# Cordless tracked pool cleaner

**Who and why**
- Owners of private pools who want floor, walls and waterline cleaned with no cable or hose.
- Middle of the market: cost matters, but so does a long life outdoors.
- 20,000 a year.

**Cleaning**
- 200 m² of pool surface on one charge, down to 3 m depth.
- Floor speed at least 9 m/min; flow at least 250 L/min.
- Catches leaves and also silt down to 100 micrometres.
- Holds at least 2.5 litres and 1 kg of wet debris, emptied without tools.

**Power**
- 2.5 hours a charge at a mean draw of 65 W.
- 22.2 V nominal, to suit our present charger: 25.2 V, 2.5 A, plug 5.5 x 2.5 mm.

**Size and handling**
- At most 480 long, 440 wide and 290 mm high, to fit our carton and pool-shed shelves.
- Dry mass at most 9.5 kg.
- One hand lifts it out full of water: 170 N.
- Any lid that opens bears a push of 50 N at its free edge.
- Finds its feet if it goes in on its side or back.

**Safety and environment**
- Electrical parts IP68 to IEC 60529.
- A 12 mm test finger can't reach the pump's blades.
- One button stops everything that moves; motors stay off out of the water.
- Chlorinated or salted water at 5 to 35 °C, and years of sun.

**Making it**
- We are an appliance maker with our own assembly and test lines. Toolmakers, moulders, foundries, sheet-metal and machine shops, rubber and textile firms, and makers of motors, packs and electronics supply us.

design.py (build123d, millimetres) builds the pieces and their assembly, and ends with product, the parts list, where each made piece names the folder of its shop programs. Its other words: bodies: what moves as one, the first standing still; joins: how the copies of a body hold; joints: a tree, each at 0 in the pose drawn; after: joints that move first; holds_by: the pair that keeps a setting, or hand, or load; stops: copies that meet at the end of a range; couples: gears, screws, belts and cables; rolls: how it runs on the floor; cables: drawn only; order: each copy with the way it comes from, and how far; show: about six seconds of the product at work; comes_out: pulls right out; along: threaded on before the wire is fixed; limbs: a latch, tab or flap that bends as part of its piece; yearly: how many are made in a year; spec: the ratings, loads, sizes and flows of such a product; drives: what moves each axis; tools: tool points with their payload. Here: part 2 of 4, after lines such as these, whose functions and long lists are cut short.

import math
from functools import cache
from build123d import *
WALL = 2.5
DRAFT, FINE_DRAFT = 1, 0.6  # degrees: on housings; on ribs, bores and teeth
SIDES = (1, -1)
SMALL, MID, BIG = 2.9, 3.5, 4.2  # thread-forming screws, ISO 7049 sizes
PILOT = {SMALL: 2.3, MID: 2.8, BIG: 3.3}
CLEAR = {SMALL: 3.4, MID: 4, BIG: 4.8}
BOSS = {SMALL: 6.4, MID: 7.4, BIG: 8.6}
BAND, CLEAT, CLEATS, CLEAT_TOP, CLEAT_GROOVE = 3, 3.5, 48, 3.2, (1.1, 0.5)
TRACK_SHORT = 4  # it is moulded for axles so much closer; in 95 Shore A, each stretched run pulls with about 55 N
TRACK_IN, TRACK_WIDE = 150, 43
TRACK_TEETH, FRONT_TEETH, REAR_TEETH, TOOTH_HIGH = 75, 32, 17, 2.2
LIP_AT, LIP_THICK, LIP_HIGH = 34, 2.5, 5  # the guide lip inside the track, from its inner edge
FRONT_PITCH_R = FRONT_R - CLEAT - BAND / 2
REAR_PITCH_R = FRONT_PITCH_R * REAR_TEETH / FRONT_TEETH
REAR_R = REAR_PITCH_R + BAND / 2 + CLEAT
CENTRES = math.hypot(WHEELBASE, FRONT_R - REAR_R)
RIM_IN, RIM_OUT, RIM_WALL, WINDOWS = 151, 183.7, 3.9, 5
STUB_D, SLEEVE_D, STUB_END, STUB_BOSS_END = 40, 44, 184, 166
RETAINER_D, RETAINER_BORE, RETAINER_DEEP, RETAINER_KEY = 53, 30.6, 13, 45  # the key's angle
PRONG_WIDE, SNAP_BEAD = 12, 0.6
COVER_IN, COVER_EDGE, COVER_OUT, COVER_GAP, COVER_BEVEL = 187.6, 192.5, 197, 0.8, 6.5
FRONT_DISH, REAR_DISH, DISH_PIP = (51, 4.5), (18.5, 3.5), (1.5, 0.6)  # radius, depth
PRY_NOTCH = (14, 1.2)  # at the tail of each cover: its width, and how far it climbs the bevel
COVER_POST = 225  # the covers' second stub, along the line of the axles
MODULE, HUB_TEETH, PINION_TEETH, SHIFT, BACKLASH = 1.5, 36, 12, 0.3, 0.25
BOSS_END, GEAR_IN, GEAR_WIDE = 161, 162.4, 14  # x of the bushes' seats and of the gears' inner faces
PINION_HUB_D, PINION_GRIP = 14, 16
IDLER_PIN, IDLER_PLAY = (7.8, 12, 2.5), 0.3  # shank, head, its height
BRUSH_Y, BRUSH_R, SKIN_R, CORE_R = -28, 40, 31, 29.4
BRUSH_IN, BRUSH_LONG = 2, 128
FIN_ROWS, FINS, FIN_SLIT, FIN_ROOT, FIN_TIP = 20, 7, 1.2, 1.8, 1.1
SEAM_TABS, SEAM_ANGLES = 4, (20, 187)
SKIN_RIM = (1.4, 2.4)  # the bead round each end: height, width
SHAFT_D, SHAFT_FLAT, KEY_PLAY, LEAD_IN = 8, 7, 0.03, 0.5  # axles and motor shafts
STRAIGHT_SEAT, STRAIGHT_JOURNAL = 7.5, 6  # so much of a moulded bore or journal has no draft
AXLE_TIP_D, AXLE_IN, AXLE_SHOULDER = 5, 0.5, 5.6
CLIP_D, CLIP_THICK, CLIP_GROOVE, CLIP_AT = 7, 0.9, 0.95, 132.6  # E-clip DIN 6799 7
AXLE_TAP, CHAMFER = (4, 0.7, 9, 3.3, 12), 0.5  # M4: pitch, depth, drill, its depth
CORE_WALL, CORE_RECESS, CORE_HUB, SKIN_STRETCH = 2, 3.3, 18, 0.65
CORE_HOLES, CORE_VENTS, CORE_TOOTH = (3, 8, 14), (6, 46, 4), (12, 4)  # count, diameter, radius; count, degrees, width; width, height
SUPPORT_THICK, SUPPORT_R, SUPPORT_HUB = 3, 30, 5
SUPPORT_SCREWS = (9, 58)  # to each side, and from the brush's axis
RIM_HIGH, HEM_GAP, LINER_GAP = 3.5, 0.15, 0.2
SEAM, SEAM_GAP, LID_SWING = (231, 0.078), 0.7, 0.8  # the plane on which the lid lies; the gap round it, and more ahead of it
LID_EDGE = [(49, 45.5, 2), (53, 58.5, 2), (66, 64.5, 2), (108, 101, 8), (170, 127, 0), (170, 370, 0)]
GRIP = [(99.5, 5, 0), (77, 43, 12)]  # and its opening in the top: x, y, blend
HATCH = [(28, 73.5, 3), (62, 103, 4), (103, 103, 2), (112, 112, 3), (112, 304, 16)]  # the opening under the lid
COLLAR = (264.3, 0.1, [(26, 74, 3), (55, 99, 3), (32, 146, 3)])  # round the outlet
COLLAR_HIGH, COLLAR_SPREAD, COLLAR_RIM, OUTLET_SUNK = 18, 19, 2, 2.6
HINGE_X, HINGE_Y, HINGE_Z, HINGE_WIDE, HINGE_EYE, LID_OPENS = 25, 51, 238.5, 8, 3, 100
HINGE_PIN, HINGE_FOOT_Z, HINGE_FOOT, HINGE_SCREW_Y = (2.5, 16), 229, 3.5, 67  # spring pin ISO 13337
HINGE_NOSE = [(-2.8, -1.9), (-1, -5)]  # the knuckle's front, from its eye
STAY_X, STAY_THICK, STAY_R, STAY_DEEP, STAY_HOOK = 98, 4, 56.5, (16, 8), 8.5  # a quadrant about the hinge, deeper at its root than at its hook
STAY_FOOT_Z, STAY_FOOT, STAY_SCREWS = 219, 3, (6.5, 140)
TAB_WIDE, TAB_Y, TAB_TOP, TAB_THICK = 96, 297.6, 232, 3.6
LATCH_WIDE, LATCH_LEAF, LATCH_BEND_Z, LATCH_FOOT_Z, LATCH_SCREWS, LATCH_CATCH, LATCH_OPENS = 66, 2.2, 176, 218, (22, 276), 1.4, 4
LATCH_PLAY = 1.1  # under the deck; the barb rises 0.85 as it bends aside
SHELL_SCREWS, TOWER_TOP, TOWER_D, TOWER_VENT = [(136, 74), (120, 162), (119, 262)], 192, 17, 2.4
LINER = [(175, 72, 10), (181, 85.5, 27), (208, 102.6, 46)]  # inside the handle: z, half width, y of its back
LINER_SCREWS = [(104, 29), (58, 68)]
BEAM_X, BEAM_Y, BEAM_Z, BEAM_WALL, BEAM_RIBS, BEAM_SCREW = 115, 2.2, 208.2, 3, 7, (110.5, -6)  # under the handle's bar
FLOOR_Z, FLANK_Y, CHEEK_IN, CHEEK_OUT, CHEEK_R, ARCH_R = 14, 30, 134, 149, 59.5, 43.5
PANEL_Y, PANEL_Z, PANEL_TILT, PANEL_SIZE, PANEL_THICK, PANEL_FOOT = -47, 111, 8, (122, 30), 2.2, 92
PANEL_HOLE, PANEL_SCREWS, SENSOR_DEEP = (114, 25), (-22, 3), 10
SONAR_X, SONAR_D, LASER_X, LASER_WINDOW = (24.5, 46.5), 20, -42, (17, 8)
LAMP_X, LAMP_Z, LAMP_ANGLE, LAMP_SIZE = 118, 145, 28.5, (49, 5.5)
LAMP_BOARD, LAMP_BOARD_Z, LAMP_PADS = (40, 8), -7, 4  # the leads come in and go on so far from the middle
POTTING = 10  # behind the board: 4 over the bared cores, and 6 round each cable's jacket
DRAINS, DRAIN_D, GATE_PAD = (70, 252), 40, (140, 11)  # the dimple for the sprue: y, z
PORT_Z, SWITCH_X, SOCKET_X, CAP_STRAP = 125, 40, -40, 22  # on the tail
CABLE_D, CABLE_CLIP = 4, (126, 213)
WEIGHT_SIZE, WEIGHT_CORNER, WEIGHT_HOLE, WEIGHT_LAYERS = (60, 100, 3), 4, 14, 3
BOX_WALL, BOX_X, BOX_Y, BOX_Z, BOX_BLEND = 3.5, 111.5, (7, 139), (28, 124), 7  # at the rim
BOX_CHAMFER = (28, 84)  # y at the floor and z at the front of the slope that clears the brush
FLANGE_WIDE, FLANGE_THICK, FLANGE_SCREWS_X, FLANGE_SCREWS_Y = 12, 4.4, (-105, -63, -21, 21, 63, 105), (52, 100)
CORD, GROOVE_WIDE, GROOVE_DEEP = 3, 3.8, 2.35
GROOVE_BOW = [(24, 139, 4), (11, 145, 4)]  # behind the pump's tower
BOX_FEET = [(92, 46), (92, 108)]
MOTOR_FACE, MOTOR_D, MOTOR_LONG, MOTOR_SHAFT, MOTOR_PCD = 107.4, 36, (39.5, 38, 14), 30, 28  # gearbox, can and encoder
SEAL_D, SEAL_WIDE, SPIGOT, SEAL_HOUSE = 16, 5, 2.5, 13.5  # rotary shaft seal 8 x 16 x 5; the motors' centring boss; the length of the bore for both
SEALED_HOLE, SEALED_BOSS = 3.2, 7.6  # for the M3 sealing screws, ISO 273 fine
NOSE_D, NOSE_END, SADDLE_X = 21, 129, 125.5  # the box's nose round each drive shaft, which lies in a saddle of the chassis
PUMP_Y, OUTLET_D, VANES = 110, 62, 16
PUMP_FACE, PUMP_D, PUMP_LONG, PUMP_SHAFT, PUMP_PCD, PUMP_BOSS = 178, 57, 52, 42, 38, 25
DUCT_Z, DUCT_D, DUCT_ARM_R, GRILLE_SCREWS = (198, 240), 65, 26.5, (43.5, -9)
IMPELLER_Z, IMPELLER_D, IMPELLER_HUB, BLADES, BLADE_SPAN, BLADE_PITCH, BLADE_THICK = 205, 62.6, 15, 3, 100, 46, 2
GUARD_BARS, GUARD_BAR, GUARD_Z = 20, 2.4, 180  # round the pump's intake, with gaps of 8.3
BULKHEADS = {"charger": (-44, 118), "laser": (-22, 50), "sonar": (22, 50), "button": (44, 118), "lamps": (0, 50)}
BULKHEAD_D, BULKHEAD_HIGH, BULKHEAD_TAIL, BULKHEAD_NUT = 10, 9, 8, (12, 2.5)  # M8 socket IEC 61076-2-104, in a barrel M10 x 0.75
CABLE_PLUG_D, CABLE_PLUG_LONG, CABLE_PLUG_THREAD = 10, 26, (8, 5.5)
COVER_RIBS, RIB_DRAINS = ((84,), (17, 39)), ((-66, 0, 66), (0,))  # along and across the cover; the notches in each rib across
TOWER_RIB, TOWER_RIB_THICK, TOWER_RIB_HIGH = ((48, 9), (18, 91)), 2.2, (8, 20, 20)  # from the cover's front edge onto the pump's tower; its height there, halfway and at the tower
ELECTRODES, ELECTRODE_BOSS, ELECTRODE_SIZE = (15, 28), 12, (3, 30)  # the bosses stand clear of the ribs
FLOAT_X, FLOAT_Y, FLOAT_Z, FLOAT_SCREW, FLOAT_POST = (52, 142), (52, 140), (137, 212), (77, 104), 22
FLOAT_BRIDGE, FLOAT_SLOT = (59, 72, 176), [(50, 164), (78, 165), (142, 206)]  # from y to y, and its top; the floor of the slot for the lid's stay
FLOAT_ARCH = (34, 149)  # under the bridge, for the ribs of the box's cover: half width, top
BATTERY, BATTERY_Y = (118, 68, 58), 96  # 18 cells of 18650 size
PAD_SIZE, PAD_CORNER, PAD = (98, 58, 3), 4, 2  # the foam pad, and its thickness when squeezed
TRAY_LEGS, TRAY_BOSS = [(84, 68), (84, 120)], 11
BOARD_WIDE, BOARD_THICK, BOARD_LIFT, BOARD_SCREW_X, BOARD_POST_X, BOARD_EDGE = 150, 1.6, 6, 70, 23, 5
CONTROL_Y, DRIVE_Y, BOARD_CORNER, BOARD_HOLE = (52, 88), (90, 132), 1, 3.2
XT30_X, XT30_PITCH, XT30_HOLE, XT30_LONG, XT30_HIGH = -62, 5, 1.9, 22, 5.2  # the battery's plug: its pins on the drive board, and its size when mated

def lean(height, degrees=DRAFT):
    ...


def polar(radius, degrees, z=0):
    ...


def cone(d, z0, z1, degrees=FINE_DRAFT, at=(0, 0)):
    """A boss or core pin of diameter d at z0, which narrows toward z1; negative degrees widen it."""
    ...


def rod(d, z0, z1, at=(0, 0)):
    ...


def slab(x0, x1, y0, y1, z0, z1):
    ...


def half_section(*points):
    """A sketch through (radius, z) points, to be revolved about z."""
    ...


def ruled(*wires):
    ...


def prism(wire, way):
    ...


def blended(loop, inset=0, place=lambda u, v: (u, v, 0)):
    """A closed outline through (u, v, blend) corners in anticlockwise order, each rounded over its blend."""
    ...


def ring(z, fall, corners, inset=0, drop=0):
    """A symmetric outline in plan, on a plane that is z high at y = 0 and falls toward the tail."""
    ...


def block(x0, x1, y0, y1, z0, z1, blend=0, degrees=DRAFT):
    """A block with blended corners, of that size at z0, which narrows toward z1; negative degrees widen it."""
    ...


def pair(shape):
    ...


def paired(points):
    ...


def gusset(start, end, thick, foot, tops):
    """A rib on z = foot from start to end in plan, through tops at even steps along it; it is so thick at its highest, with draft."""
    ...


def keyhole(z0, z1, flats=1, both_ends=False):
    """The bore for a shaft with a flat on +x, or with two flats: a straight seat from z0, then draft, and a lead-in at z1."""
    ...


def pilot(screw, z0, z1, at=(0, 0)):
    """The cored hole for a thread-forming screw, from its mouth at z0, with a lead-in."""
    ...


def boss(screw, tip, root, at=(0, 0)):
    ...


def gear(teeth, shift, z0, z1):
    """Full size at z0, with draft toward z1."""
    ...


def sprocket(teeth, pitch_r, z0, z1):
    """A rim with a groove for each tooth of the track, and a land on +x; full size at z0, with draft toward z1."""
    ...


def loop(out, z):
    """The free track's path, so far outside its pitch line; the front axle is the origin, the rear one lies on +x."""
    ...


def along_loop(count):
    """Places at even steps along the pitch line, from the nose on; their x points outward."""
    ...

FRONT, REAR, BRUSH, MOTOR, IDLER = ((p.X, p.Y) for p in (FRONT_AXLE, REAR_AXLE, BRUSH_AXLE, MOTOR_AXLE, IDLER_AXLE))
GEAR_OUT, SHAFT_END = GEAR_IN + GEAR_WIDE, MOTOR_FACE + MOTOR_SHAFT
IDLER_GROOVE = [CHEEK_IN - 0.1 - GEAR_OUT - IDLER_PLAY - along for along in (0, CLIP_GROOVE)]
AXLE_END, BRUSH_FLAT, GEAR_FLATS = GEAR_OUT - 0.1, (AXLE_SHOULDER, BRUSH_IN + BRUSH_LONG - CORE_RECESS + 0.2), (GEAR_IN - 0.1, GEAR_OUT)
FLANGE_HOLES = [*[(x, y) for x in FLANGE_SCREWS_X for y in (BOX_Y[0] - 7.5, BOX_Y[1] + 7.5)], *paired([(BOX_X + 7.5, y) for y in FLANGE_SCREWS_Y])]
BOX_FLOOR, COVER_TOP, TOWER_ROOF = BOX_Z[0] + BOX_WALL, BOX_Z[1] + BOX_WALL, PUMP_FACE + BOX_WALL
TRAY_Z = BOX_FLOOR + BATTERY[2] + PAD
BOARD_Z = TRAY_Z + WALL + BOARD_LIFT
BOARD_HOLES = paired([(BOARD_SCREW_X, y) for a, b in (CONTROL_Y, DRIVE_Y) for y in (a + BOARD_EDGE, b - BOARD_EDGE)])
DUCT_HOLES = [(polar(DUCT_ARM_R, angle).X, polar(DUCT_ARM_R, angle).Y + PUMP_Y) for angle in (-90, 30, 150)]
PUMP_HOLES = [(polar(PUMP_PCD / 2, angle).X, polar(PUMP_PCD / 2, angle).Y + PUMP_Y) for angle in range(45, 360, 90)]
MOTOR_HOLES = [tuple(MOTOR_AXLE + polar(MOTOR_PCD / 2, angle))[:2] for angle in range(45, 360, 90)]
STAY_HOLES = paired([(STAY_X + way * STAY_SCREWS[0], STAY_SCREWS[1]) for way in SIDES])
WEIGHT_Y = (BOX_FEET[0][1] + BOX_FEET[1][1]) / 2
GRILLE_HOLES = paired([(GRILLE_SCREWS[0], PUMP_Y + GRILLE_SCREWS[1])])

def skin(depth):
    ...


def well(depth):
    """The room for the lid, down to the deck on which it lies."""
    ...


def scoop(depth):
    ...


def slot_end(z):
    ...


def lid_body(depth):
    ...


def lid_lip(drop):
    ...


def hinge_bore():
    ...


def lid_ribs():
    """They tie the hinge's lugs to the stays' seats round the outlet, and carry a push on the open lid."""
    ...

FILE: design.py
def make_lid():
    lug = [(HINGE_Y - 3.4, HINGE_Z + 5.2, 0), (HINGE_Y - 2.8, HINGE_Z - 2.8, 2.4), (HINGE_Y + 2.8, HINGE_Z - 2.8, 2.4), (HINGE_Y + 4, HINGE_Z + 5.8, 0)]
    screws = paired([LATCH_SCREWS])
    stay_seat = (block(STAY_X - 0.8, STAY_X + 0.8, HINGE_Y + STAY_R - 1, STAY_SCREWS[1] + 0.8, STAY_FOOT_Z, 250, 0, -FINE_DRAFT)
                 + block(STAY_X - 4, STAY_X + 4, STAY_SCREWS[1] - 0.8, STAY_SCREWS[1] + 0.8, STAY_FOOT_Z, 250, 0, -FINE_DRAFT))
    with BuildPart() as lid:
        add((lid_body(0) + lid_lip(0)) & prism(ring(*SEAM, LID_EDGE, SEAM_GAP), (0, 0, 60)))
        add(lid_body(WALL), mode=Mode.SUBTRACT)
        add(lid_lip(WALL + 0.6), mode=Mode.SUBTRACT)
        add([shape for way in SIDES for shape in pair(ruled(*[blended(lug, 0, lambda y, z: (HINGE_X + way * (HINGE_WIDE / 2 + out - (z - HINGE_Z) * taper), y, z)) for out, taper in ((0.3, 0.012), (2.7, -0.012))]))])
        add([boss(MID, LATCH_FOOT_Z, 245, at) & skin(WALL / 2) for at in screws])
        add([shape & lid_body(WALL / 2) for shape in (*pair(stay_seat), *[boss(MID, STAY_FOOT_Z, 250, at) for at in STAY_HOLES])])
        add([shape & lid_body(WALL / 2) for shape in lid_ribs()])
        add(prism(ring(*COLLAR, COLLAR_RIM, -2), (0, 0, -12)), mode=Mode.SUBTRACT)
        add(slab(-TAB_WIDE / 2 - 0.6, TAB_WIDE / 2 + 0.6, TAB_Y - TAB_THICK - 4.2, TAB_Y + 0.6, 215, 240), mode=Mode.SUBTRACT)
        add(pair(hinge_bore()) + [pilot(MID, LATCH_FOOT_Z, LATCH_FOOT_Z + 13, at) for at in screws], mode=Mode.SUBTRACT)
        add([pilot(MID, STAY_FOOT_Z, (rod(PILOT[MID], STAY_FOOT_Z, 250, at) & lid_body(WALL)).bounding_box().max.Z - 1, at) for at in STAY_HOLES], mode=Mode.SUBTRACT)
    return lid.part


def liner_body(depth):
    """depth counts outward from the liner's inside."""
    plan = lambda x, y: [(x, -50, 0), (x, y * 0.14, 4), (x - 22, y, 10)]
    top = ring(250, 0, plan(*LINER[-1][1:]), -depth - lean(42, FINE_DRAFT) * (1 - 2 * depth / WALL))
    return ruled(*[ring(z - depth * (1 - k / 2), 0, plan(x, y), -depth * (0.4, 0.7, 1)[k]) for k, (z, x, y) in enumerate(LINER)], top)


def ahead_of_liner():
    """The room that the slot's flange takes."""
    outline = ((-70, 160), (slot_end(160) + 0.7, 160), (slot_end(240) + 0.7, 240), (-70, 240))
    return prism(Wire.make_polygon([(-120, y, z) for y, z in outline]), (240, 0, 0))


def make_handle_liner():
    ear_z = LINER[-1][0]
    with BuildPart() as liner:
        add(liner_body(WALL))
        for x, y in paired(LINER_SCREWS):
            add(block(x - 6, x + 6, y + 6, y - 26, ear_z, ear_z - WALL, 5, 0))
            add(rod(CLEAR[MID], ear_z - WALL, ear_z, (x, y)), mode=Mode.SUBTRACT)
        add(liner_body(0), mode=Mode.SUBTRACT)
        add(skin(WALL + LINER_GAP), mode=Mode.INTERSECT)
        add([scoop(WALL + LINER_GAP), well(WALL + LINER_GAP), ahead_of_liner()], mode=Mode.SUBTRACT)
        add(slab(-120, 120, -60, BEAM_Y + LINER_GAP, ear_z, 250), mode=Mode.SUBTRACT)  # the beam passes here
    return liner.part


def beam_body(depth, half_long):
    back = BEAM_Y - depth
    section = [(-60, BEAM_Z + depth, 0), (back - lean(22), BEAM_Z + depth, 4.5 - depth), (back + lean(38), BEAM_Z + 60, 0), (-60, BEAM_Z + 60, 0)]
    return prism(blended(section, 0, lambda y, z: (-half_long, y, z)), (2 * half_long, 0, 0))


def make_handle_beam():
    """A ribbed angle under the shell's thin bar; the fingers lift the robot by it. 170 N with the hull full of water give 34 MPa."""
    step = 2 * GRIP[0][0] / (BEAM_RIBS - 1)
    with BuildPart() as beam:
        add(beam_body(0, BEAM_X) - beam_body(BEAM_WALL, 200))
        with GridLocations(step, 0, BEAM_RIBS, 1):
            add(block(-1.1, 1.1, -30, BEAM_Y - 2, BEAM_Z + 2.5, BEAM_Z + 30, 0, FINE_DRAFT))
        add(skin(WALL + LINER_GAP), mode=Mode.INTERSECT)
        add(ahead_of_liner(), mode=Mode.SUBTRACT)
        add([rod(CLEAR[SMALL], BEAM_Z, BEAM_Z + BEAM_WALL, at) for at in paired([BEAM_SCREW])], mode=Mode.SUBTRACT)
    return beam.part


def make_hinge_knuckle():
    """Its eye lies on the x axis."""
    foot, screw = HINGE_FOOT_Z - HINGE_Z, HINGE_SCREW_Y - HINGE_Y
    with BuildPart() as knuckle:
        with BuildSketch(Plane.YZ) as profile:
            Circle(HINGE_EYE)
            Polygon(*HINGE_NOSE, (4.5, -4.8), (6.5, foot), (screw + 4.5, foot), (screw + 4.5, foot + HINGE_FOOT), (9.5, foot + HINGE_FOOT), (7.5, -0.8), (0, 1.5), align=None)
        extrude(profile.sketch, HINGE_WIDE / 2, both=True, taper=FINE_DRAFT)
        add([Plane.YZ * rod(HINGE_PIN[0], -HINGE_WIDE, HINGE_WIDE), rod(CLEAR[SMALL], foot, foot + HINGE_FOOT, (0, screw))], mode=Mode.SUBTRACT)
    return knuckle.part


def make_lid_stay():
    """A quadrant about the hinge, which lies on the x axis; its hook meets the deck from below when the lid is open."""
    def under_deck(r):
        """The angle, with the lid shut, of what will then touch the deck at that radius."""
        drop = HINGE_Z - SEAM[0] + SEAM[1] * HINGE_Y + WALL
        return -math.degrees(math.asin(drop / r / math.hypot(1, SEAM[1])) + math.atan(SEAM[1])) - LID_OPENS
    top, screw, tip = STAY_FOOT_Z - HINGE_Z, STAY_SCREWS[1] - HINGE_Y, STAY_R - STAY_HOOK
    root, end, bend = math.degrees(math.asin(top / STAY_R)), under_deck(STAY_R), -45
    outer = [polar(STAY_R + deep, angle) for deep, angle in ((STAY_DEEP[0], bend), (sum(STAY_DEEP) / 2, (bend + end) / 2), (STAY_DEEP[1], end - 7))]
    foot = [(screw - 7, top - STAY_FOOT - 0.1, 0), (screw + 6, top - STAY_FOOT - 0.1, 0), (screw + 6, top, 0), (screw - 7, top, 0)]
    with BuildPart() as stay:
        with BuildSketch(Plane.YZ) as web:
            with BuildLine():
                ThreePointArc(polar(STAY_R, root), polar(STAY_R, (root + end) / 2), polar(STAY_R, end))
                Polyline(polar(STAY_R, end), polar(tip, under_deck(tip)), polar(tip, under_deck(tip) - 6), outer[2])
                ThreePointArc(*outer)
                Polyline(outer[0], (screw + 5, top - 6), (screw + 5, top), polar(STAY_R, root))
            make_face()
        extrude(web.sketch, STAY_THICK / 2, both=True, taper=FINE_DRAFT)
        add(ruled(*[blended(foot, lean(x, FINE_DRAFT), lambda y, z: (x, y, z)) for x in (-STAY_SCREWS[0] - 4.5, 0, STAY_SCREWS[0] + 4.5)]))
        add([rod(CLEAR[MID], top - STAY_FOOT - 1, top, at) for at in paired([(STAY_SCREWS[0], screw)])], mode=Mode.SUBTRACT)
    return stay.part


def make_latch():
    """A sprung hairpin: a finger pushes the tab forward with about 8 N, and the barb leaves the deck's edge. In the robot's frame."""
    front, back, tip, leaf = LATCH_SCREWS[1] + 7, TAB_Y, HATCH[-1][1] + LATCH_CATCH, LATCH_LEAF + lean(LATCH_WIDE / 2, FINE_DRAFT)
    top, barb, low = LATCH_FOOT_Z + 0.1, SEAM[0] - SEAM[1] * tip - WALL - LATCH_PLAY, LATCH_BEND_Z - 6
    hairpin = [(front, top - WALL, 0), (front, low, 5.5), (back - 3, low, 5.5), (tip, barb - 0.9, 0), (tip, barb, 0), (back, barb, 1), (back, top, 0), (back - leaf, top, 0),
               (back - leaf, barb - leaf, 3), (tip - 1.2 * leaf, barb - leaf, 0), (back - 3 - 0.75 * leaf, low + leaf, 3.2), (front + leaf, low + leaf, 3.2), (front + leaf, top, 1.5),
               (LATCH_SCREWS[1] - 5, top, 0), (LATCH_SCREWS[1] - 5, top - WALL, 0)]
    tab = [(back - TAB_THICK, top - 2, 0), (back + 0.2, top - 2, 0), (back + 0.2, TAB_TOP + 0.3, 1.2), (back - TAB_THICK, TAB_TOP + 0.3, 1.2),
           *[(back - TAB_THICK - out, TAB_TOP - under, 0) for out, under in ((0, 4.6), (5.9, 4.6), (5.9, 7), (0, 7))]]  # this fin shuts the lid's slot
    with BuildPart() as latch:
        for outline, half_width in ((hairpin, LATCH_WIDE / 2), (tab, TAB_WIDE / 2)):
            add(ruled(*[blended(outline, lean(x, FINE_DRAFT), lambda y, z: (x, y, z)) for x in (-half_width, 0, half_width)]))
        add([rod(CLEAR[MID], top - WALL, top, at) for at in paired([LATCH_SCREWS])], mode=Mode.SUBTRACT)
    return latch.part


def make_sensor_panel():
    """z = 0 lies on the chassis, and z points out of the nose."""
    high = PANEL_HOLE[1] / 2 - 0.2
    with BuildPart() as panel:
        with BuildSketch() as plate:
            SlotOverall(*PANEL_SIZE)
        extrude(plate.sketch, PANEL_THICK, taper=DRAFT)
        add([block(LASER_X - 2, SONAR_X[0] - 14, way * high, way * (high - 1.4), 0, -WALL) for way in SIDES])  # these lie in the chassis' opening
        add([boss(SMALL, 0.3 - SENSOR_DEEP, 0, (x, 0)) for x in PANEL_SCREWS])
        add([pilot(SMALL, 0.3 - SENSOR_DEEP, 0, (x, 0)) for x in PANEL_SCREWS], mode=Mode.SUBTRACT)
        with BuildSketch() as windows:
            with Locations(*[(x, 0) for x in SONAR_X]):
                Circle(SONAR_D / 2 + 0.3)
            with Locations((LASER_X, 0)):
                SlotOverall(*LASER_WINDOW)
        extrude(windows.sketch, PANEL_THICK, mode=Mode.SUBTRACT)
    return panel.part


def make_sensor_clamp():
    """Bears on the sensors' backs and on the chassis from inside; in the panel's frame."""
    high, long = PANEL_HOLE[1] / 2 + 0.6, PANEL_HOLE[0] / 2 + 2
    with BuildPart() as clamp:
        add(block(-long, long, -high - 1.6, high + 1.6, -SENSOR_DEEP - 2, -SENSOR_DEEP, 0, 0))
        add([block(-long, long, way * (high - 0.2), way * (high + 1.6), -SENSOR_DEEP, -WALL - 0.05) for way in SIDES])
        add([rod(CLEAR[SMALL], -SENSOR_DEEP - 2, -SENSOR_DEEP, (x, 0)) for x in PANEL_SCREWS], mode=Mode.SUBTRACT)
        add([rod(CABLE_PLUG_D + 1, -SENSOR_DEEP - 2, -SENSOR_DEEP, (x, 0)) for x in (LASER_X, sum(SONAR_X) / 2)], mode=Mode.SUBTRACT)  # the cables pass with their plugs on
    return clamp.part


def make_light_bar():
    """z = 0 lies in the chassis' outer face; the lamp board is potted in the tray behind."""
    (long, wide), (board_long, board_wide) = LAMP_SIZE, LAMP_BOARD
    x, y, seat = board_long / 2 + 0.3, board_wide / 2 + 0.3, -WALL - 0.1
    with BuildPart() as bar:
        add(block(-long / 2, long / 2, -wide / 2, wide / 2, seat, 0.4, 0.6))
        add(block(-x - 1.8, x + 1.8, -y - 1.8, y + 1.8, seat, LAMP_BOARD_Z - POTTING, 1))
        add(block(-x, x, -y, y, LAMP_BOARD_Z + BOARD_THICK, LAMP_BOARD_Z - POTTING, 0, -DRAFT), mode=Mode.SUBTRACT)
        add([block(1.5 - x, x - 1.5, -across, across, LAMP_BOARD_Z + BOARD_THICK, top) for across, top in ((y - 1, seat - 1.2), (wide / 2 - 1.3, -1.4))], mode=Mode.SUBTRACT)
    return bar.part


def potting(*leads):
    """The resin that fills a light bar's tray behind its board, round the leads at those x."""
    (long, wide), spread = LAMP_BOARD, 0.3 + lean(BOARD_THICK)
    with BuildPart() as resin:
        add(block(-long / 2 - spread, long / 2 + spread, -wide / 2 - spread, wide / 2 + spread, LAMP_BOARD_Z, LAMP_BOARD_Z - POTTING, 0, -DRAFT))
        add([rod(CABLE_D, LAMP_BOARD_Z, LAMP_BOARD_Z - POTTING, (x, 0)) for x in leads], mode=Mode.SUBTRACT)
    return resin.part


def make_socket_cap():
    """z = 0 lies on the tail; it stretches over the socket's collar, and a barbed stud tethers it."""
    with BuildPart() as cap:
        revolve(half_section((0, 5.5), (9, 5.5), (9.5, 5), (9.5, 0), (7.2, 0), (7.2, 3.5), (0, 3.5)), Axis.Z)
        add(block(8.5, CAP_STRAP + 4, -3.5, 3.5, 0, 1.5, 0, 0))
        add(Pos(CAP_STRAP, 0) * Rot(180, 0, 0) * stud(3.9, WALL + 0.1))
    return cap.part


def stud(d, grip):
    """A rubber stud that is pulled through a wall of that thickness, toward +z."""
    return Solid.revolve(half_section((0, 0), (d / 2, 0), (d / 2, grip), (d / 2 + 0.7, grip), (d / 2 + 0.7, grip + 0.5), (d / 2 - 0.7, grip + 3.5), (0, grip + 3.5)), 360, Axis.Z)


def make_drain_flap():
    """An umbrella under the floor: the pump sucks it shut, and it lets the water out when the robot is lifted."""
    with BuildPart() as flap:
        revolve(half_section((0, 0), (DRAIN_D / 2, 0), (DRAIN_D / 2, -0.8), (5, -2), (0, -2)), Axis.Z)
        add(stud(4.9, WALL))
    return flap.part


# Running gear. Each piece has its axis on z, which points out of the robot's side.

def make_track():
    """Drawn free; the wheels stretch it by 0.8%. z = 0 is the inner edge, and the mould parts at the guide lip."""
    def tread(z, thinned=0, low=0):
        top, (wide, deep) = BAND / 2 + CLEAT - low, CLEAT_GROOVE
        flank = [(0.4, 3.6 - thinned), (top, CLEAT_TOP / 2 - thinned), (top, wide / 2)]
        return Wire.make_polygon([*[(u, -v, z) for u, v in flank], (top - deep, 0, z), *[(u, v, z) for u, v in reversed(flank)]])
    cleat = ruled(tread(0.6, 0.3, 1.6), tread(3), tread(TRACK_WIDE - 3), tread(TRACK_WIDE - 0.6, 0.3, 1.2))
    tooth = prism(Wire.make_polygon([(-0.6, -3.1), (-0.6, 3.1), (-BAND / 2 - TOOTH_HIGH, 1.7), (-BAND / 2 - TOOTH_HIGH, -1.7)]), (0, 0, LIP_AT + 1))
    with BuildPart() as track:
        extrude(Face(loop(BAND / 2, 0), [loop(-BAND / 2, 0)]), TRACK_WIDE, dir=(0, 0, 1))
        extrude(Face(loop(0, LIP_AT), [loop(-BAND / 2 - LIP_HIGH, LIP_AT)]), LIP_THICK, dir=(0, 0, 1))
        add([place * cleat for place in along_loop(CLEATS)] + [place * tooth for place in along_loop(TRACK_TEETH)])
    return track.part


def wheel_bore(x):
    """The radius at which a front wheel runs on its sleeve."""
    return SLEEVE_D / 2 - lean(x - GEAR_IN, FINE_DRAFT)


def make_front_wheel():
    """Rim for the track, windowed web, and the hub gear round the bore; z = 0 is the web's outer face. The brush's axle and gear draw out through a window."""
    hub, rim, inside = GEAR_IN + 0.2 - RIM_OUT, RIM_IN - RIM_OUT, FRONT_PITCH_R - BAND / 2 - RIM_WALL
    window = [(*tuple(polar(r, a))[:2], 3) for r, a in ((31, -17), (50, -24), (57, 0), (50, 24), (31, 17))]
    bore = half_section((0, 0), (wheel_bore(RIM_OUT) + 0.15, 0), (wheel_bore(GEAR_IN + 0.8) + 0.15, hub + 0.6), (SLEEVE_D / 2 + 0.7, hub), (0, hub))
    with BuildPart() as wheel:
        add(sprocket(FRONT_TEETH, FRONT_PITCH_R, 0, rim).rotate(Axis.Z, 180 / FRONT_TEETH))
        add(cone(2 * inside - 0.6, -WALL, rim - 1, -FINE_DRAFT), mode=Mode.SUBTRACT)
        add(gear(HUB_TEETH, -SHIFT, -WALL, hub))
        revolve(bore, Axis.Z, mode=Mode.SUBTRACT)
        with PolarLocations(0, WINDOWS):
            add(prism(blended(window), (0, 0, -WALL)), mode=Mode.SUBTRACT)
    return wheel.part


def make_wheel_sleeve():
    """Clamped on the stub by the retainer; the wheel runs on it, wetted by the pool."""
    flange, end = GEAR_IN - BOSS_END, STUB_END - BOSS_END
    inner = STUB_D / 2
    with BuildPart() as sleeve:
        revolve(half_section((inner + lean(end, FINE_DRAFT) + 0.5, 0), (SLEEVE_D / 2 + 2.6, 0), (SLEEVE_D / 2 + 2.6, flange), (SLEEVE_D / 2, flange), (wheel_bore(STUB_END - 0.5), end - 0.5),
                             (wheel_bore(STUB_END) - 0.5, end), (inner, end), (inner + lean(end - 0.5, FINE_DRAFT), 0.5)), Axis.Z)
    return sleeve.part


def retainer_bore():
    return cone(RETAINER_BORE, -RETAINER_DEEP, WALL, -FINE_DRAFT)


def make_retainer():
    """A flanged tube keyed into a stub, with a hub on two spokes; the front one holds sleeve and wheel. z = 0 is the stub's end."""
    seat, spigot, low = STUB_BOSS_END - STUB_END + 0.1, STUB_D / 2 - 2.55, -RETAINER_DEEP
    with BuildPart() as retainer:
        revolve(half_section((0, low), (spigot - 0.7, low), (spigot - 0.3, low + 0.6), (spigot, 0), (RETAINER_D / 2, 0), (RETAINER_D / 2, WALL - 0.8), (RETAINER_D / 2 - 0.8, WALL), (0, WALL)), Axis.Z)
        add(retainer_bore(), mode=Mode.SUBTRACT)
        add([Rot(0, 0, way * RETAINER_KEY) * block(10, 20, -1.3, 1.3, low, -3) for way in SIDES], mode=Mode.SUBTRACT)
        revolve(half_section((CLEAR[BIG] / 2, seat), (7.6, seat), (7.8, low), (7.6, 0), (5.6, 0), (5.3, seat + WALL), (CLEAR[BIG] / 2, seat + WALL)), Axis.Z)
        add(pair(block(6.5, RETAINER_BORE / 2 + 1, -1.2, 1.2, low, 0)))
    return retainer.part


def make_rear_wheel():
    """z = 0 is the hub's inner face; the web lies at the hub's outer end."""
    web, inside = GEAR_WIDE - WALL, REAR_PITCH_R - BAND / 2 - RIM_WALL + 0.2
    with BuildPart() as wheel:
        for end, floor in ((RIM_IN, web), (RIM_OUT, GEAR_WIDE)):
            add(sprocket(REAR_TEETH, REAR_PITCH_R, web + 1, end - GEAR_IN))
            add(cone(2 * inside - 0.6, floor, end - GEAR_IN, -FINE_DRAFT), mode=Mode.SUBTRACT)
        add(cone(SHAFT_D + 6, web, 0))
        with PolarLocations(0, WINDOWS):
            add(block(SHAFT_D / 2 + 2, inside + 0.5, -0.85, 0.85, web, 3, 0, FINE_DRAFT))
        add(keyhole(GEAR_WIDE, 0, flats=2), mode=Mode.SUBTRACT)
    return wheel.part


def make_pinion():
    """z = 0 is the teeth's inner face; the long hub has a straight journal for its bush, and grips the motor shaft's two flats with 27 MPa at peak torque."""
    seat, journal = SHAFT_END - GEAR_IN, -STRAIGHT_JOURNAL
    end, r = seat - PINION_GRIP, PINION_HUB_D / 2 - 0.1
    with BuildPart() as pinion:
        add(gear(PINION_TEETH, SHIFT, 0, GEAR_WIDE))
        revolve(half_section((0, 0), (r, 0), (r, journal), (r - lean(end - journal, FINE_DRAFT), end + 0.6), (r - 1, end), (0, end)), Axis.Z)
        add([keyhole(seat, end, flats=2), rod(3.4, seat, seat + 3), cone(9, GEAR_WIDE, seat + 3)], mode=Mode.SUBTRACT)
    return pinion.part


def make_idler():
    with BuildPart() as idler:
        add(gear(PINION_TEETH, SHIFT, 0, GEAR_WIDE))
        add(cone(SHAFT_D, GEAR_WIDE, 0, -FINE_DRAFT), mode=Mode.SUBTRACT)
    return idler.part


def make_brush_gear():
    with BuildPart() as wheel:
        add(gear(PINION_TEETH, SHIFT, 0, GEAR_WIDE))
        add(keyhole(GEAR_WIDE, 0, flats=2), mode=Mode.SUBTRACT)
    return wheel.part


def make_idler_pin():
    """z = 0 is the head's underside; an E-clip behind the cheek keeps it."""
    (d, head, high), (near, far) = IDLER_PIN, IDLER_GROOVE
    with BuildPart() as pin:
        revolve(half_section((0, high), (head / 2 - 0.5, high), (head / 2, high - 0.5), (head / 2, 0), (d / 2, 0), (d / 2, far - 1), (d / 2 - 0.5, far - 1.5), (0, far - 1.5)), Axis.Z)
        add(rod(head, near, far) - rod(CLIP_D, near, far), mode=Mode.SUBTRACT)
    return pin.part


def make_brush_axle():
    """z is the distance from the robot's middle; a long flat drives the brush and ends at its shoulder, and two flats take the gear or wheel."""
    r, tip, (thread_d, _, tapped, drill_d, drilled) = SHAFT_D / 2, AXLE_TIP_D / 2, AXLE_TAP
    with BuildPart() as axle:
        add([rod(AXLE_TIP_D, AXLE_IN, AXLE_SHOULDER), rod(SHAFT_D, AXLE_SHOULDER, AXLE_END)])
        chamfer([edge for edge in axle.edges().filter_by(GeomType.CIRCLE) if edge.radius > tip or edge.center().Z < AXLE_SHOULDER - 1], CHAMFER)
        add(rod(2 * SHAFT_D, CLIP_AT, CLIP_AT + CLIP_GROOVE) - rod(CLIP_D, CLIP_AT, CLIP_AT + CLIP_GROOVE), mode=Mode.SUBTRACT)
        add([slab(SHAFT_FLAT - r, r, -r, r, *BRUSH_FLAT), *pair(slab(SHAFT_FLAT - r, r, -r, r, *GEAR_FLATS))], mode=Mode.SUBTRACT)
        hole = [(0, 0), (thread_d / 2, 0), (thread_d / 2, tapped), (drill_d / 2, tapped), (drill_d / 2, drilled), (0, drilled + 0.3 * drill_d)]
        revolve(half_section(*[(u, AXLE_END - deep) for u, deep in hole]), Axis.Z, mode=Mode.SUBTRACT)
    return axle.part


def core_tooth(way, play=0):
    """Across a core's rim on that side of y: the tooth, which points down, or the notch, which points up."""
    wide, high = CORE_TOOTH
    taper = [(-wide / 2 - play - 0.2, way), (wide / 2 + play + 0.2, way), (wide / 2 + play - 0.8, -way * (high + play)), (0.8 - wide / 2 - play, -way * (high + play))]
    return prism(Wire.make_polygon([(x, way * (CORE_R - 5), z) for x, z in taper]), (0, way * 6, 0))


def make_brush_core():
    """Two of these cups stand rim to rim in each skin, and a tooth and notch line their bores up; z = 0 is the rim.
    The roller floods through the holes round the hub, and its air leaves by the slots along the wall."""
    long, outer, (holes, hole_d, hole_r), (vents, vent_span, vent_wide) = BRUSH_LONG / 2, CORE_R, CORE_HOLES, CORE_VENTS
    taper, floor, recess = lean(long, FINE_DRAFT), long - CORE_RECESS, AXLE_TIP_D / 2 + 3.3
    inner, low = outer - taper - CORE_WALL, -CORE_TOOTH[1]
    vent = Solid.revolve(half_section((inner - vent_wide, long - CORE_WALL - 1), (inner - 0.1, long - CORE_WALL - 1), (inner - 0.1, long), (inner - vent_wide, long)), vent_span, Axis.Z)
    skirt = Solid.revolve(half_section((outer - CORE_WALL, 0), (outer, 0), (outer - 0.5, low), (outer - CORE_WALL + 0.1, low)), 360, Axis.Z)
    with BuildPart() as core:
        revolve(half_section((outer - CORE_WALL, 0), (outer, 0), (outer - taper, long - 0.8), (outer - taper - 0.8, long), (recess + 0.5, long), (recess, floor), (0, floor), (0, floor - CORE_HUB),
                             (6.4, floor - CORE_HUB), (6.6, floor - CORE_WALL), (recess + CORE_WALL, floor - CORE_WALL), (recess + CORE_WALL + 0.2, long - CORE_WALL), (inner, long - CORE_WALL)), Axis.Z)
        add(skirt & core_tooth(1))
        add([core_tooth(-1, 0.05), keyhole(floor, floor - CORE_HUB, both_ends=True)], mode=Mode.SUBTRACT)
        with PolarLocations(0, vents):
            add(vent, mode=Mode.SUBTRACT)
        with PolarLocations(hole_r, holes):
            add(rod(hole_d, long - CORE_WALL, long), mode=Mode.SUBTRACT)
    return core.part

def make_brush_skin():
    """Rows of slit fins, with the seam and its tabs on +x; drawn free, the cores stretch it by 2%."""
    step, half = (BRUSH_LONG + FIN_SLIT) / FINS, 180 / FIN_ROWS
    blade = Wire.make_polygon([(SKIN_R - 0.5, -FIN_ROOT / 2), (BRUSH_R, -FIN_TIP / 2), (BRUSH_R, FIN_TIP / 2), (SKIN_R - 0.5, FIN_ROOT / 2)])
    fin, bore = prism(blade, (0, 0, step - FIN_SLIT)), CORE_R - SKIN_STRETCH
    mouth_r, (high, wide) = bore - lean(BRUSH_LONG / 2, FINE_DRAFT), SKIN_RIM
    rim = [(SKIN_R + high, 0), (SKIN_R + high, wide - 0.4), (SKIN_R, wide)]
    with BuildPart() as skin:
        revolve(half_section((mouth_r, 0), *rim, *[(r, BRUSH_LONG - z) for r, z in reversed(rim)], (mouth_r, BRUSH_LONG), (bore, BRUSH_LONG / 2)), Axis.Z)
        add([Rot(0, 0, half + 360 * row / FIN_ROWS) * Pos(0, 0, k * step) * fin for row in range(FIN_ROWS) for k in range(FINS)])
        add(slab(SKIN_R - 0.5, SKIN_R + high + 1, 0.9, 2.1, 0, BRUSH_LONG), mode=Mode.SUBTRACT)
        add([slab(SKIN_R - 0.5, SKIN_R + 1.4, -1.2, 0.9, 2 * k * step + 2.5, (2 * k + 1) * step - 3.7) for k in range(SEAM_TABS)])
    return skin.part


def make_brush_support():
    """The dark disc between the brush halves, with its foot under the floor; its bore lies on the x axis."""
    (x, y), floor = SUPPORT_SCREWS, FLOOR_Z - REAR_R
    foot = [(ARCH_R + 1.5, floor - 3.1, 0), (y + 5, floor - 3.1, 0), (y + 5, floor, 0), (ARCH_R + 1.5, floor, 0)]
    with BuildPart() as support:
        with BuildSketch(Plane.YZ) as plate:
            Circle(SUPPORT_R)
            Polygon((10, floor - 3), (ARCH_R + 3, floor - 3), (ARCH_R + 3, floor), (ARCH_R - 0.5, floor), (ARCH_R - 1.5, -6), (20, 18), align=None)
        extrude(plate.sketch, SUPPORT_THICK / 2, both=True)
        for side in SIDES:
            add(Plane.YZ * cone(AXLE_TIP_D + 6, 0, side * SUPPORT_HUB))
            add(Plane.YZ * cone(AXLE_TIP_D + 0.2, 0, side * SUPPORT_HUB, -DRAFT), mode=Mode.SUBTRACT)
        add(ruled(*[blended(foot, lean(across, FINE_DRAFT), lambda u, v: (across, u, v)) for across in (-x - 5, 0, x + 5)]))
        add([rod(CLEAR[MID], floor - 4, floor, at) for at in paired([SUPPORT_SCREWS])], mode=Mode.SUBTRACT)
    return support.part


def cover_body(depth):
    """z = 0 is the cover's face."""
    edge = -BAND / 2 - COVER_GAP - depth
    body = ruled(loop(edge + 0.06, COVER_IN - COVER_OUT - depth), loop(edge, COVER_EDGE - COVER_OUT - 0.5 * depth), loop(edge - COVER_BEVEL + 0.7 * depth, -depth))
    (front_r, front_deep), (rear_r, rear_deep) = FRONT_DISH, REAR_DISH
    front = half_section((0, -front_deep - depth), (1.5, -front_deep - depth), (front_r, -depth), (front_r + 4, 0.4 - depth), (0, 0.4 - depth))
    bowl = (rear_r ** 2 + rear_deep ** 2) / (2 * rear_deep)
    return body - [Solid.revolve(front, 360, Axis.Z), Pos(CENTRES, 0, bowl - rear_deep - depth) * Rot(90, 0, 0) * Solid.make_sphere(bowl)]


def pry_notch():
    (wide, climb), tail = PRY_NOTCH, CENTRES - TRACK_SHORT / 2 + REAR_PITCH_R - BAND / 2 - COVER_GAP
    return block(tail - WALL - 2.5, tail + 1, -wide / 2, wide / 2, COVER_IN - COVER_OUT, COVER_EDGE - COVER_OUT + climb, 0, 3)


def make_side_cover():
    """The same piece fits both sides. Two long prongs snap through each retainer, and four guides centre it; a blade in the notch at its tail pries it off over the barbs' ramps."""
    r, bore, rib = RETAINER_D / 2 + 0.1, RETAINER_BORE / 2, COVER_IN - COVER_OUT + 0.5
    seat, catch = STUB_END + WALL - COVER_OUT + 0.05, STUB_END - RETAINER_DEEP - COVER_OUT + 0.05
    prong = [(bore + 0.7, seat), (bore - 0.1, seat), (bore - 0.15, catch), (bore + SNAP_BEAD, catch - 0.4), (bore + SNAP_BEAD, catch - 1), (bore - 0.6, catch - 3.2), (bore - 1.65, catch - 3.2)]
    guide = [(r, seat - 1.2), (r + 0.5, seat - 2.1), (r + 1.2, seat - 2.1)]
    with BuildPart() as cover:
        add(cover_body(0) - cover_body(WALL))
        add(cone(2 * DISH_PIP[0], -FRONT_DISH[1] - 0.3, DISH_PIP[1] - FRONT_DISH[1], 45))
        add(pry_notch(), mode=Mode.SUBTRACT)
        for x, root in ((0, -4), (COVER_POST, -1.5)):
            tube = Solid.revolve(half_section((bore - 1.9, root), (bore + 0.8, root), *prong), 360, Axis.Z)
            add(Pos(x, 0) * (tube & block(-PRONG_WIDE / 2, PRONG_WIDE / 2, -r, r, root, catch - 4, 0, FINE_DRAFT)))
            leaf = ruled(*[Wire.make_polygon([(u, way * (4 - lean(z)), z) for u, z in ((r - 0.1, root), *guide, (r + 1.5, root))]) for way in SIDES])
            add([Pos(x, 0) * Rot(0, 0, turn) * leaf for turn in range(45, 360, 90)])
        add([block(x0, x1, y - 0.75, y + 0.75, -1, rib) for y in (-16, 16) for x0, x1 in ((FRONT_DISH[0] + 3, COVER_POST - r - 3), (COVER_POST + r + 3, CENTRES - REAR_DISH[0] - 3))])
        add([block(x - 0.75, x + 0.75, -16, 16, -1, rib) for x in (100, 150)])
    return cover.part


# Sealed box and pump. Box, cover, tray and duct are built in the robot's own frame.

def box_outline(z, inset):
    return ring(z, 0, [(BOX_X, BOX_Y[0], BOX_BLEND), (BOX_X, BOX_Y[1], BOX_BLEND)], inset)


def cord_outline(z, inset):
    """The gasket's line: on the box's wall, and bowed out round the pump's tower."""
    return ring(z, 0, [(BOX_X, BOX_Y[0], BOX_BLEND), (BOX_X, BOX_Y[1], BOX_BLEND), *GROOVE_BOW], inset)


def box_body(depth):
    floor, rim = BOX_Z
    slope = [(BOX_CHAMFER[0] + 3.75, floor - 10, 0), (BOX_Y[0] - 3.75, BOX_CHAMFER[1] + 10, 0), (-20, floor - 10, 0)]
    body = ruled(box_outline(floor + depth, depth + lean(rim - floor - depth, FINE_DRAFT)), box_outline(rim, depth))
    return body - prism(blended(slope, -depth, lambda y, z: (-150, y, z)), (300, 0, 0))


def motor_holes():
    """What the box's side core pierces on the +x side."""
    end, r = MOTOR_FACE + SEAL_HOUSE, SEAL_D / 2
    bore = half_section((0, MOTOR_FACE - 1), (r, MOTOR_FACE - 1), (r, end - 0.8), (r + 0.3, end), (r + 0.5, NOSE_END), (0, NOSE_END))
    return [Plane.YZ * hole for hole in (Pos(*MOTOR) * Solid.revolve(bore, 360, Axis.Z), *[rod(SEALED_HOLE, end, MOTOR_FACE - 1, at) for at in MOTOR_HOLES])]


def make_motor_box():
    rim, (x, y, _) = BOX_Z[1], BATTERY
    seat = [rod(MOTOR_D + 1, MOTOR_FACE, MOTOR_FACE + 2, MOTOR), cone(NOSE_D, NOSE_END, BOX_X - 2, -FINE_DRAFT, MOTOR),
            *[cone(SEALED_BOSS, MOTOR_FACE + SEAL_HOUSE, BOX_X - 2, -FINE_DRAFT, at) for at in MOTOR_HOLES]]
    with BuildPart() as box:
        add(box_body(0))
        add(ruled(box_outline(rim - FLANGE_THICK, 0.06 - FLANGE_WIDE), box_outline(rim, -FLANGE_WIDE)))
        add(box_body(BOX_WALL), mode=Mode.SUBTRACT)
        add([boss(MID, rim - 13, rim - 1, at) for at in FLANGE_HOLES])
        add([shape for part in seat for shape in pair(Plane.YZ * part)])
        add([boss(BIG, FLOOR_Z + WALL, BOX_Z[0] + 1, at) for at in paired(BOX_FEET)])
        add([block(x - 13, x + 13, y - 1.1, y + 1.1, BOX_Z[0] + 1, FLOOR_Z + WALL + WEIGHT_LAYERS * WEIGHT_SIZE[2]) for x, y in paired(BOX_FEET)])  # these hold the trim weights down
        add([boss(MID, BOX_FLOOR + TRAY_BOSS, BOX_FLOOR - 1, at) for at in paired(TRAY_LEGS)])
        cradle = [(way * (x / 2 + 0.3), way * (x / 2 + 2.3), BATTERY_Y - 22, BATTERY_Y + 22) for way in SIDES] + [(-45, 45, BATTERY_Y + way * (y / 2 + 0.3), BATTERY_Y + way * (y / 2 + 2.1)) for way in SIDES]
        add([block(*rib, BOX_FLOOR - 1, BOX_FLOOR + 8) for rib in cradle])
        extrude(Face(cord_outline(rim, -GROOVE_WIDE / 2), [cord_outline(rim, GROOVE_WIDE / 2)]), GROOVE_DEEP, dir=(0, 0, -1), mode=Mode.SUBTRACT)
        add([shape for hole in motor_holes() for shape in pair(hole)], mode=Mode.SUBTRACT)
        add([pilot(MID, rim, rim - 11.5, at) for at in FLANGE_HOLES] + [pilot(BIG, FLOOR_Z + WALL, BOX_Z[0] + 0.5, at) for at in paired(BOX_FEET)]
            + [pilot(MID, BOX_FLOOR + TRAY_BOSS, BOX_FLOOR - 0.5, at) for at in paired(TRAY_LEGS)], mode=Mode.SUBTRACT)
    return box.part


def make_box_gasket():
    """Drawn free; the cover squeezes it by a fifth. z = 0 is its middle."""
    def cord(k):
        return cord_outline(CORD / 2 * math.sin(math.radians(22.5 + 45 * k)) / math.cos(math.radians(22.5)), CORD / 2 * math.cos(math.radians(22.5 + 45 * k)) / math.cos(math.radians(22.5)))
    with BuildPart() as gasket:
        add(ruled(*[cord(k) for k in (5, 4, 3, 2)]))
        add(ruled(*[cord(k) for k in (6, 7, 0, 1)]), mode=Mode.SUBTRACT)
    return gasket.part


def make_box_cover():
    """The pump motor hangs in its tower, under two shaft seals."""
    rim, r, top = BOX_Z[1], PUMP_D / 2 + 1, PUMP_FACE + SEAL_HOUSE
    spread, floats = lean(PUMP_FACE - rim), paired([FLOAT_SCREW])
    outer = half_section((0, rim), (r + spread + 3, rim), (r + 3, TOWER_ROOF - 1), (r + 2, TOWER_ROOF), (PUMP_BOSS / 2 + 1.5, TOWER_ROOF), (SEAL_D / 2 + 3, TOWER_ROOF + 3), (SEAL_D / 2 + 2.6, top), (0, top))
    inner = half_section((0, rim), (r + spread + 1, rim), (r + spread, rim + 1), (r, PUMP_FACE), (PUMP_BOSS / 2 + 0.1, PUMP_FACE), (PUMP_BOSS / 2 + 0.05, PUMP_FACE + SPIGOT + 0.1),
                         (SEAL_D / 2, PUMP_FACE + SPIGOT + 0.1), (SEAL_D / 2, top - 0.5), (SEAL_D / 2 + 0.3, top), (0, top))
    with BuildPart() as cover:
        add(ruled(box_outline(rim, -FLANGE_WIDE), box_outline(COVER_TOP, 0.05 - FLANGE_WIDE)))
        add([block(4 - BOX_X, BOX_X - 4, y - 1.1, y + 1.1, rim + 1, COVER_TOP + 9) for y in COVER_RIBS[1]])  # against the pressure of 3 m of water
        add([block(x - 1.1, x + 1.1, y, BOX_Y[0] + 2, rim + 1, COVER_TOP + 8) for x, y in paired([(x, COVER_RIBS[1][1] + 26) for x in COVER_RIBS[0]])])
        add(pair(gusset(*TOWER_RIB, TOWER_RIB_THICK, rim + 1, [COVER_TOP + high for high in TOWER_RIB_HIGH])))  # these keep the tower upright
        revolve(Pos(0, PUMP_Y) * outer, Axis((0, PUMP_Y, 0), (0, 0, 1)))
        add([boss(SMALL, DUCT_Z[0], PUMP_FACE + 1, at) for at in DUCT_HOLES])
        add([boss(BIG, COVER_TOP + FLOAT_POST, rim + 1, at) for at in floats])
        add([boss(MID, COVER_TOP + ELECTRODE_BOSS, rim + 1, at) for at in paired([ELECTRODES])])
        add([block(x0, x1, y0, y1, rim + 1, rim - 2.5) for x0, x1, y0, y1 in cover_keys()])
        revolve(Pos(0, PUMP_Y) * inner, Axis((0, PUMP_Y, 0), (0, 0, 1)), mode=Mode.SUBTRACT)
        add([cone(d, rim, COVER_TOP, -DRAFT, at) for d, places in ((CLEAR[MID], FLANGE_HOLES), (BULKHEAD_D + 0.1, BULKHEADS.values())) for at in places], mode=Mode.SUBTRACT)
        add([block(x - 3, x + 3, y - 2, y + 2, COVER_TOP, COVER_TOP + 10, 0, -DRAFT) for y, drains in zip(COVER_RIBS[1], RIB_DRAINS) for x in drains], mode=Mode.SUBTRACT)  # no water stays between the ribs
        add([cone(4.2, PUMP_FACE, TOWER_ROOF, -DRAFT, at) for at in PUMP_HOLES] + [cone(ELECTRODE_SIZE[0] + 0.04, rim, COVER_TOP + ELECTRODE_BOSS, -FINE_DRAFT, at) for at in paired([ELECTRODES])], mode=Mode.SUBTRACT)
        add([pilot(SMALL, DUCT_Z[0], TOWER_ROOF, at) for at in DUCT_HOLES] + [pilot(BIG, COVER_TOP + FLOAT_POST, COVER_TOP, at) for at in floats], mode=Mode.SUBTRACT)
    return cover.part


def cover_keys():
    """Low ribs that centre the cover in the box's mouth."""
    gap = BOX_WALL + 0.3
    ends = [(side * (BOX_X - gap), side * (BOX_X - gap - 2), 60, 110) for side in SIDES]
    return ends + [(side * 45, side * 95, y + way * gap, y + way * (gap + 2)) for side in SIDES for y, way in zip(BOX_Y, SIDES)]


def make_board_tray():
    """Holds the battery down and carries both boards."""
    top, foot = TRAY_Z + WALL, BOX_FLOOR + TRAY_BOSS
    with BuildPart() as tray:
        add(block(-TRAY_LEGS[0][0] - 11, TRAY_LEGS[0][0] + 11, CONTROL_Y[0], DRIVE_Y[1], TRAY_Z, top, 6, 0))
        add([cone(15, TRAY_Z, foot, DRAFT, at) for at in paired(TRAY_LEGS)])
        add([block(-70, 70, y - 0.9, y + 0.9, top - 1, top + 3) for y in (CONTROL_Y[0] + 1.5, (CONTROL_Y[1] + DRIVE_Y[0]) / 2, DRIVE_Y[1] - 1.5)])
        add([boss(SMALL, BOARD_Z, TRAY_Z + 1, at) for at in BOARD_HOLES])
        add([cone(3.6, BOARD_Z, TRAY_Z + 1, -DRAFT, (math.copysign(BOARD_POST_X, x), y)) for x, y in BOARD_HOLES])
        add([cone(11, top, foot + WALL, DRAFT, at) + rod(CLEAR[MID], foot, foot + WALL, at) for at in paired(TRAY_LEGS)], mode=Mode.SUBTRACT)
        add([pilot(SMALL, BOARD_Z, TRAY_Z, at) for at in BOARD_HOLES], mode=Mode.SUBTRACT)
    return tray.part


def make_battery_pad():
    """Self-adhesive closed-cell foam, drawn free; the tray squeezes it by a third."""
    with BuildPart() as pad:
        with BuildSketch():
            RectangleRounded(*PAD_SIZE[:2], PAD_CORNER)
        extrude(amount=PAD_SIZE[2])
    return pad.part


def board(long, wide, holes=()):
    with BuildPart() as bare:
        with BuildSketch():
            RectangleRounded(long, wide, BOARD_CORNER)
            if holes:
                with Locations(*holes):
                    Circle(BOARD_HOLE / 2, mode=Mode.SUBTRACT)
        extrude(amount=BOARD_THICK)
    return bare.part


def board_holes(span):
    return paired([(BOARD_SCREW_X, way * ((span[1] - span[0]) / 2 - BOARD_EDGE)) for way in SIDES])


def make_control_board():
    return board(BOARD_WIDE, CONTROL_Y[1] - CONTROL_Y[0], board_holes(CONTROL_Y))


def make_drive_board():
    with BuildPart() as drive:
        add(board(BOARD_WIDE, DRIVE_Y[1] - DRIVE_Y[0], board_holes(DRIVE_Y)))
        add([rod(XT30_HOLE, 0, BOARD_THICK, (XT30_X, way * XT30_PITCH / 2)) for way in SIDES], mode=Mode.SUBTRACT)
    return drive.part


def make_lamp_board():
    return board(*LAMP_BOARD)


def blade(low, high, r0, r1, past=0):
    """A helical slice between two heights over the blade's middle, from radius r0 to r1."""
    turns = [-past + (BLADE_SPAN + 2 * past) * k / 8 for k in range(9)]
    middle = lambda turn: 1 + BLADE_THICK / 2 + BLADE_PITCH * turn / 360
    return Solid.make_loft([Wire.make_polygon([polar(r, turn, middle(turn) + z) for r, z in ((r0, low), (r1, low), (r1, high), (r0, high))]) for turn in turns])


def make_impeller():
    """z = 0 is the hub's foot; the shaft's end bears under its cap."""
    seat, r = PUMP_FACE + PUMP_SHAFT - IMPELLER_Z, IMPELLER_HUB / 2
    top = seat + 4.5
    root = cone(IMPELLER_HUB + 1, top, 0, DRAFT) & blade(-30, 0, r - 2, r + 3, 0.8)  # its draft runs the other way under each blade
    with BuildPart() as impeller:
        revolve(half_section((0, 0), (r, 0), (r - lean(top), top), (r - 2, top + 1), (0, top + 1)), Axis.Z)
        with PolarLocations(0, BLADES):
            add(blade(-BLADE_THICK / 2, BLADE_THICK / 2, r - 1, IMPELLER_D / 2, 1) + root)
        add([keyhole(seat, 0), rod(3.4, seat, seat + 3), cone(7.5, seat + 3, top + 1, -DRAFT)], mode=Mode.SUBTRACT)
    return impeller.part


def make_flow_guide():
    """The duct round the impeller, with a bell mouth; three arms stand on the box's tower, and keep its seals in. A ring of bars keeps fingers out of the intake."""
    (low, high), r = DUCT_Z, DUCT_D / 2
    spread = lean(high - low - 6, FINE_DRAFT)
    wall = half_section((r + 3.5, low), (r + 5, low), (r + 5, low + 3), (r + 3, low + 6), (r + 3 - spread, high), (r + spread + 0.4, high), (r + spread, high - 0.6), (r, low + 3), (r + 0.5, low + 1.6), (r + 1.6, low + 0.5))
    with BuildPart() as guide:
        revolve(Pos(0, PUMP_Y) * wall, Axis((0, PUMP_Y, 0), (0, 0, 1)))
        for x, y in DUCT_HOLES:
            arm = Pos(0, PUMP_Y) * Rot(0, 0, math.degrees(math.atan2(y - PUMP_Y, x)))
            add([arm * slab(DUCT_ARM_R, r + 4, -3.5, 3.5, low, low + 3), arm * slab(SEAL_D / 2 - 2, DUCT_ARM_R, -1.5, 1.5, low, low + 3), rod(7, low, low + 3, (x, y)),
                 arm * block(SEAL_D / 2 - 2, SEAL_D / 2 + 1, -1.5, 1.5, low, PUMP_FACE + SEAL_HOUSE + 0.5)])
        with Locations((0, PUMP_Y)):
            with PolarLocations(0, GUARD_BARS):
                add(block(r + 1.7, r + 4.7, -GUARD_BAR / 2, GUARD_BAR / 2, low + 1, GUARD_Z, 0, FINE_DRAFT))
        for x, y in GRILLE_HOLES:
            web = Pos(0, PUMP_Y) * Rot(0, 0, math.degrees(math.atan2(y - PUMP_Y, x)))
            add([boss(SMALL, high, low + 3, (x, y)), web * block(r + 1.5, math.hypot(*GRILLE_SCREWS) - 2.4, -0.8, 0.8, high, low + 3, 0, -FINE_DRAFT)])
            add(cone(3.6, low + 3, high - 14, at=(x, y)), mode=Mode.SUBTRACT)
        add([rod(CLEAR[SMALL], low, low + 3, at) for at in DUCT_HOLES] + [pilot(SMALL, high, high - 12, at) for at in GRILLE_HOLES], mode=Mode.SUBTRACT)
    return guide.part


def outlet_deck(drop, inset):
    return ring(*COLLAR, COLLAR_RIM + inset, OUTLET_SUNK + drop)


def make_outlet_grille():
    """A sloping six-sided deck in the lid's collar, with vanes that straighten the jet. In the robot's frame."""
    r, seat, centre = OUTLET_D / 2, DUCT_Z[1], Pos(0, PUMP_Y)
    under_deck = prism(ring(COLLAR[0] - OUTLET_SUNK, COLLAR[1], [(70, 60, 0), (70, 160, 0)]), (0, 0, -40))
    with BuildPart() as grille:
        add(centre * cone(DUCT_D + 0.3, seat - 4, 258, -FINE_DRAFT))
        add(ruled(outlet_deck(WALL, 0.7), outlet_deck(0, 0.7)))
        add([cone(9.6, seat, 258, -DRAFT, at) for at in GRILLE_HOLES])
        add(centre * cone(OUTLET_D - 0.6, seat - 4, 258, -DRAFT), mode=Mode.SUBTRACT)
        add(centre * (cone(24.2, seat, 258, DRAFT) - cone(20.4, seat, 258, -DRAFT)))
        add([centre * Rot(0, 0, 360 * k / VANES) * block(11 * (k % 4 > 0), r + 0.6, -0.8, 0.8, seat, 258, 0, FINE_DRAFT) for k in range(VANES)])
        add([cone(6.2, seat + 2, 258, -DRAFT, at) + rod(CLEAR[SMALL], seat, seat + 2, at) for at in GRILLE_HOLES], mode=Mode.SUBTRACT)
        add(pair(slab(18, 25, COLLAR[2][0][1], COLLAR[2][0][1] + 5.5, 245, 260)), mode=Mode.SUBTRACT)  # the air under the lid leaves here, behind the collar
        add(under_deck, mode=Mode.INTERSECT)
    return grille.part


def float_arch():
    (half, top), (front, back, _) = FLOAT_ARCH, FLOAT_BRIDGE
    return block(-half, half, front - 2, back + 2, FLOAT_Z[0], top, 0, 3)


def make_float():
    """A horseshoe of closed-cell foam round the pump, high in the hull; with the trim weights it rights the robot in the water. In the robot's frame."""
    (low, high), (front, back, bridge_top), (tower_x, tower_y), (ear_x, ear_y) = FLOAT_Z, FLOAT_BRIDGE, SHELL_SCREWS[0], LINER_SCREWS[1]
    slot = [*FLOAT_SLOT, (FLOAT_SLOT[-1][0], high + 1), (FLOAT_SLOT[0][0], high + 1)]
    rooms = [ruled(*[Wire.make_polygon([(STAY_X + way * (STAY_THICK / 2 + 1.5 + lean(z - low)), y, z) for y, z in slot]) for way in SIDES]),
             block(tower_x - 11, tower_x + 20, FLOAT_Y[0] - 10, tower_y + 11, low, high, 6, -DRAFT), block(FLOAT_X[0] - 10, ear_x + 9, FLOAT_Y[0] - 10, ear_y + 9, LINER[-1][0] - 8, high, 4, -DRAFT)]
    with BuildPart() as foam:
        add([*pair(block(*FLOAT_X, *FLOAT_Y, low, high, 8)), block(-FLOAT_X[0] - 8, FLOAT_X[0] + 8, front, back, low, bridge_top)])
        add([cone(26, low, COVER_TOP, 2, at) for at in paired([FLOAT_SCREW])])
        add([float_arch(), *[shape for room in rooms for shape in pair(room)]], mode=Mode.SUBTRACT)
        for at in paired([FLOAT_SCREW]):
            add([cone(BOSS[BIG] + 1.2, COVER_TOP, COVER_TOP + FLOAT_POST, DRAFT, at), cone(16, COVER_TOP + FLOAT_POST, high, -DRAFT, at)], mode=Mode.SUBTRACT)
    return foam.part


def make_trim_weight():
    """They lie in a stack on each side of the chassis' floor, round two feet of the box."""
    wide, long, thick = WEIGHT_SIZE
    with BuildPart() as weight:
        with BuildSketch():
            RectangleRounded(wide, long, WEIGHT_CORNER)
            with Locations(*[(0, y - WEIGHT_Y) for _, y in BOX_FEET]):
                Circle(WEIGHT_HOLE / 2, mode=Mode.SUBTRACT)
        extrude(amount=thick)
    return weight.part
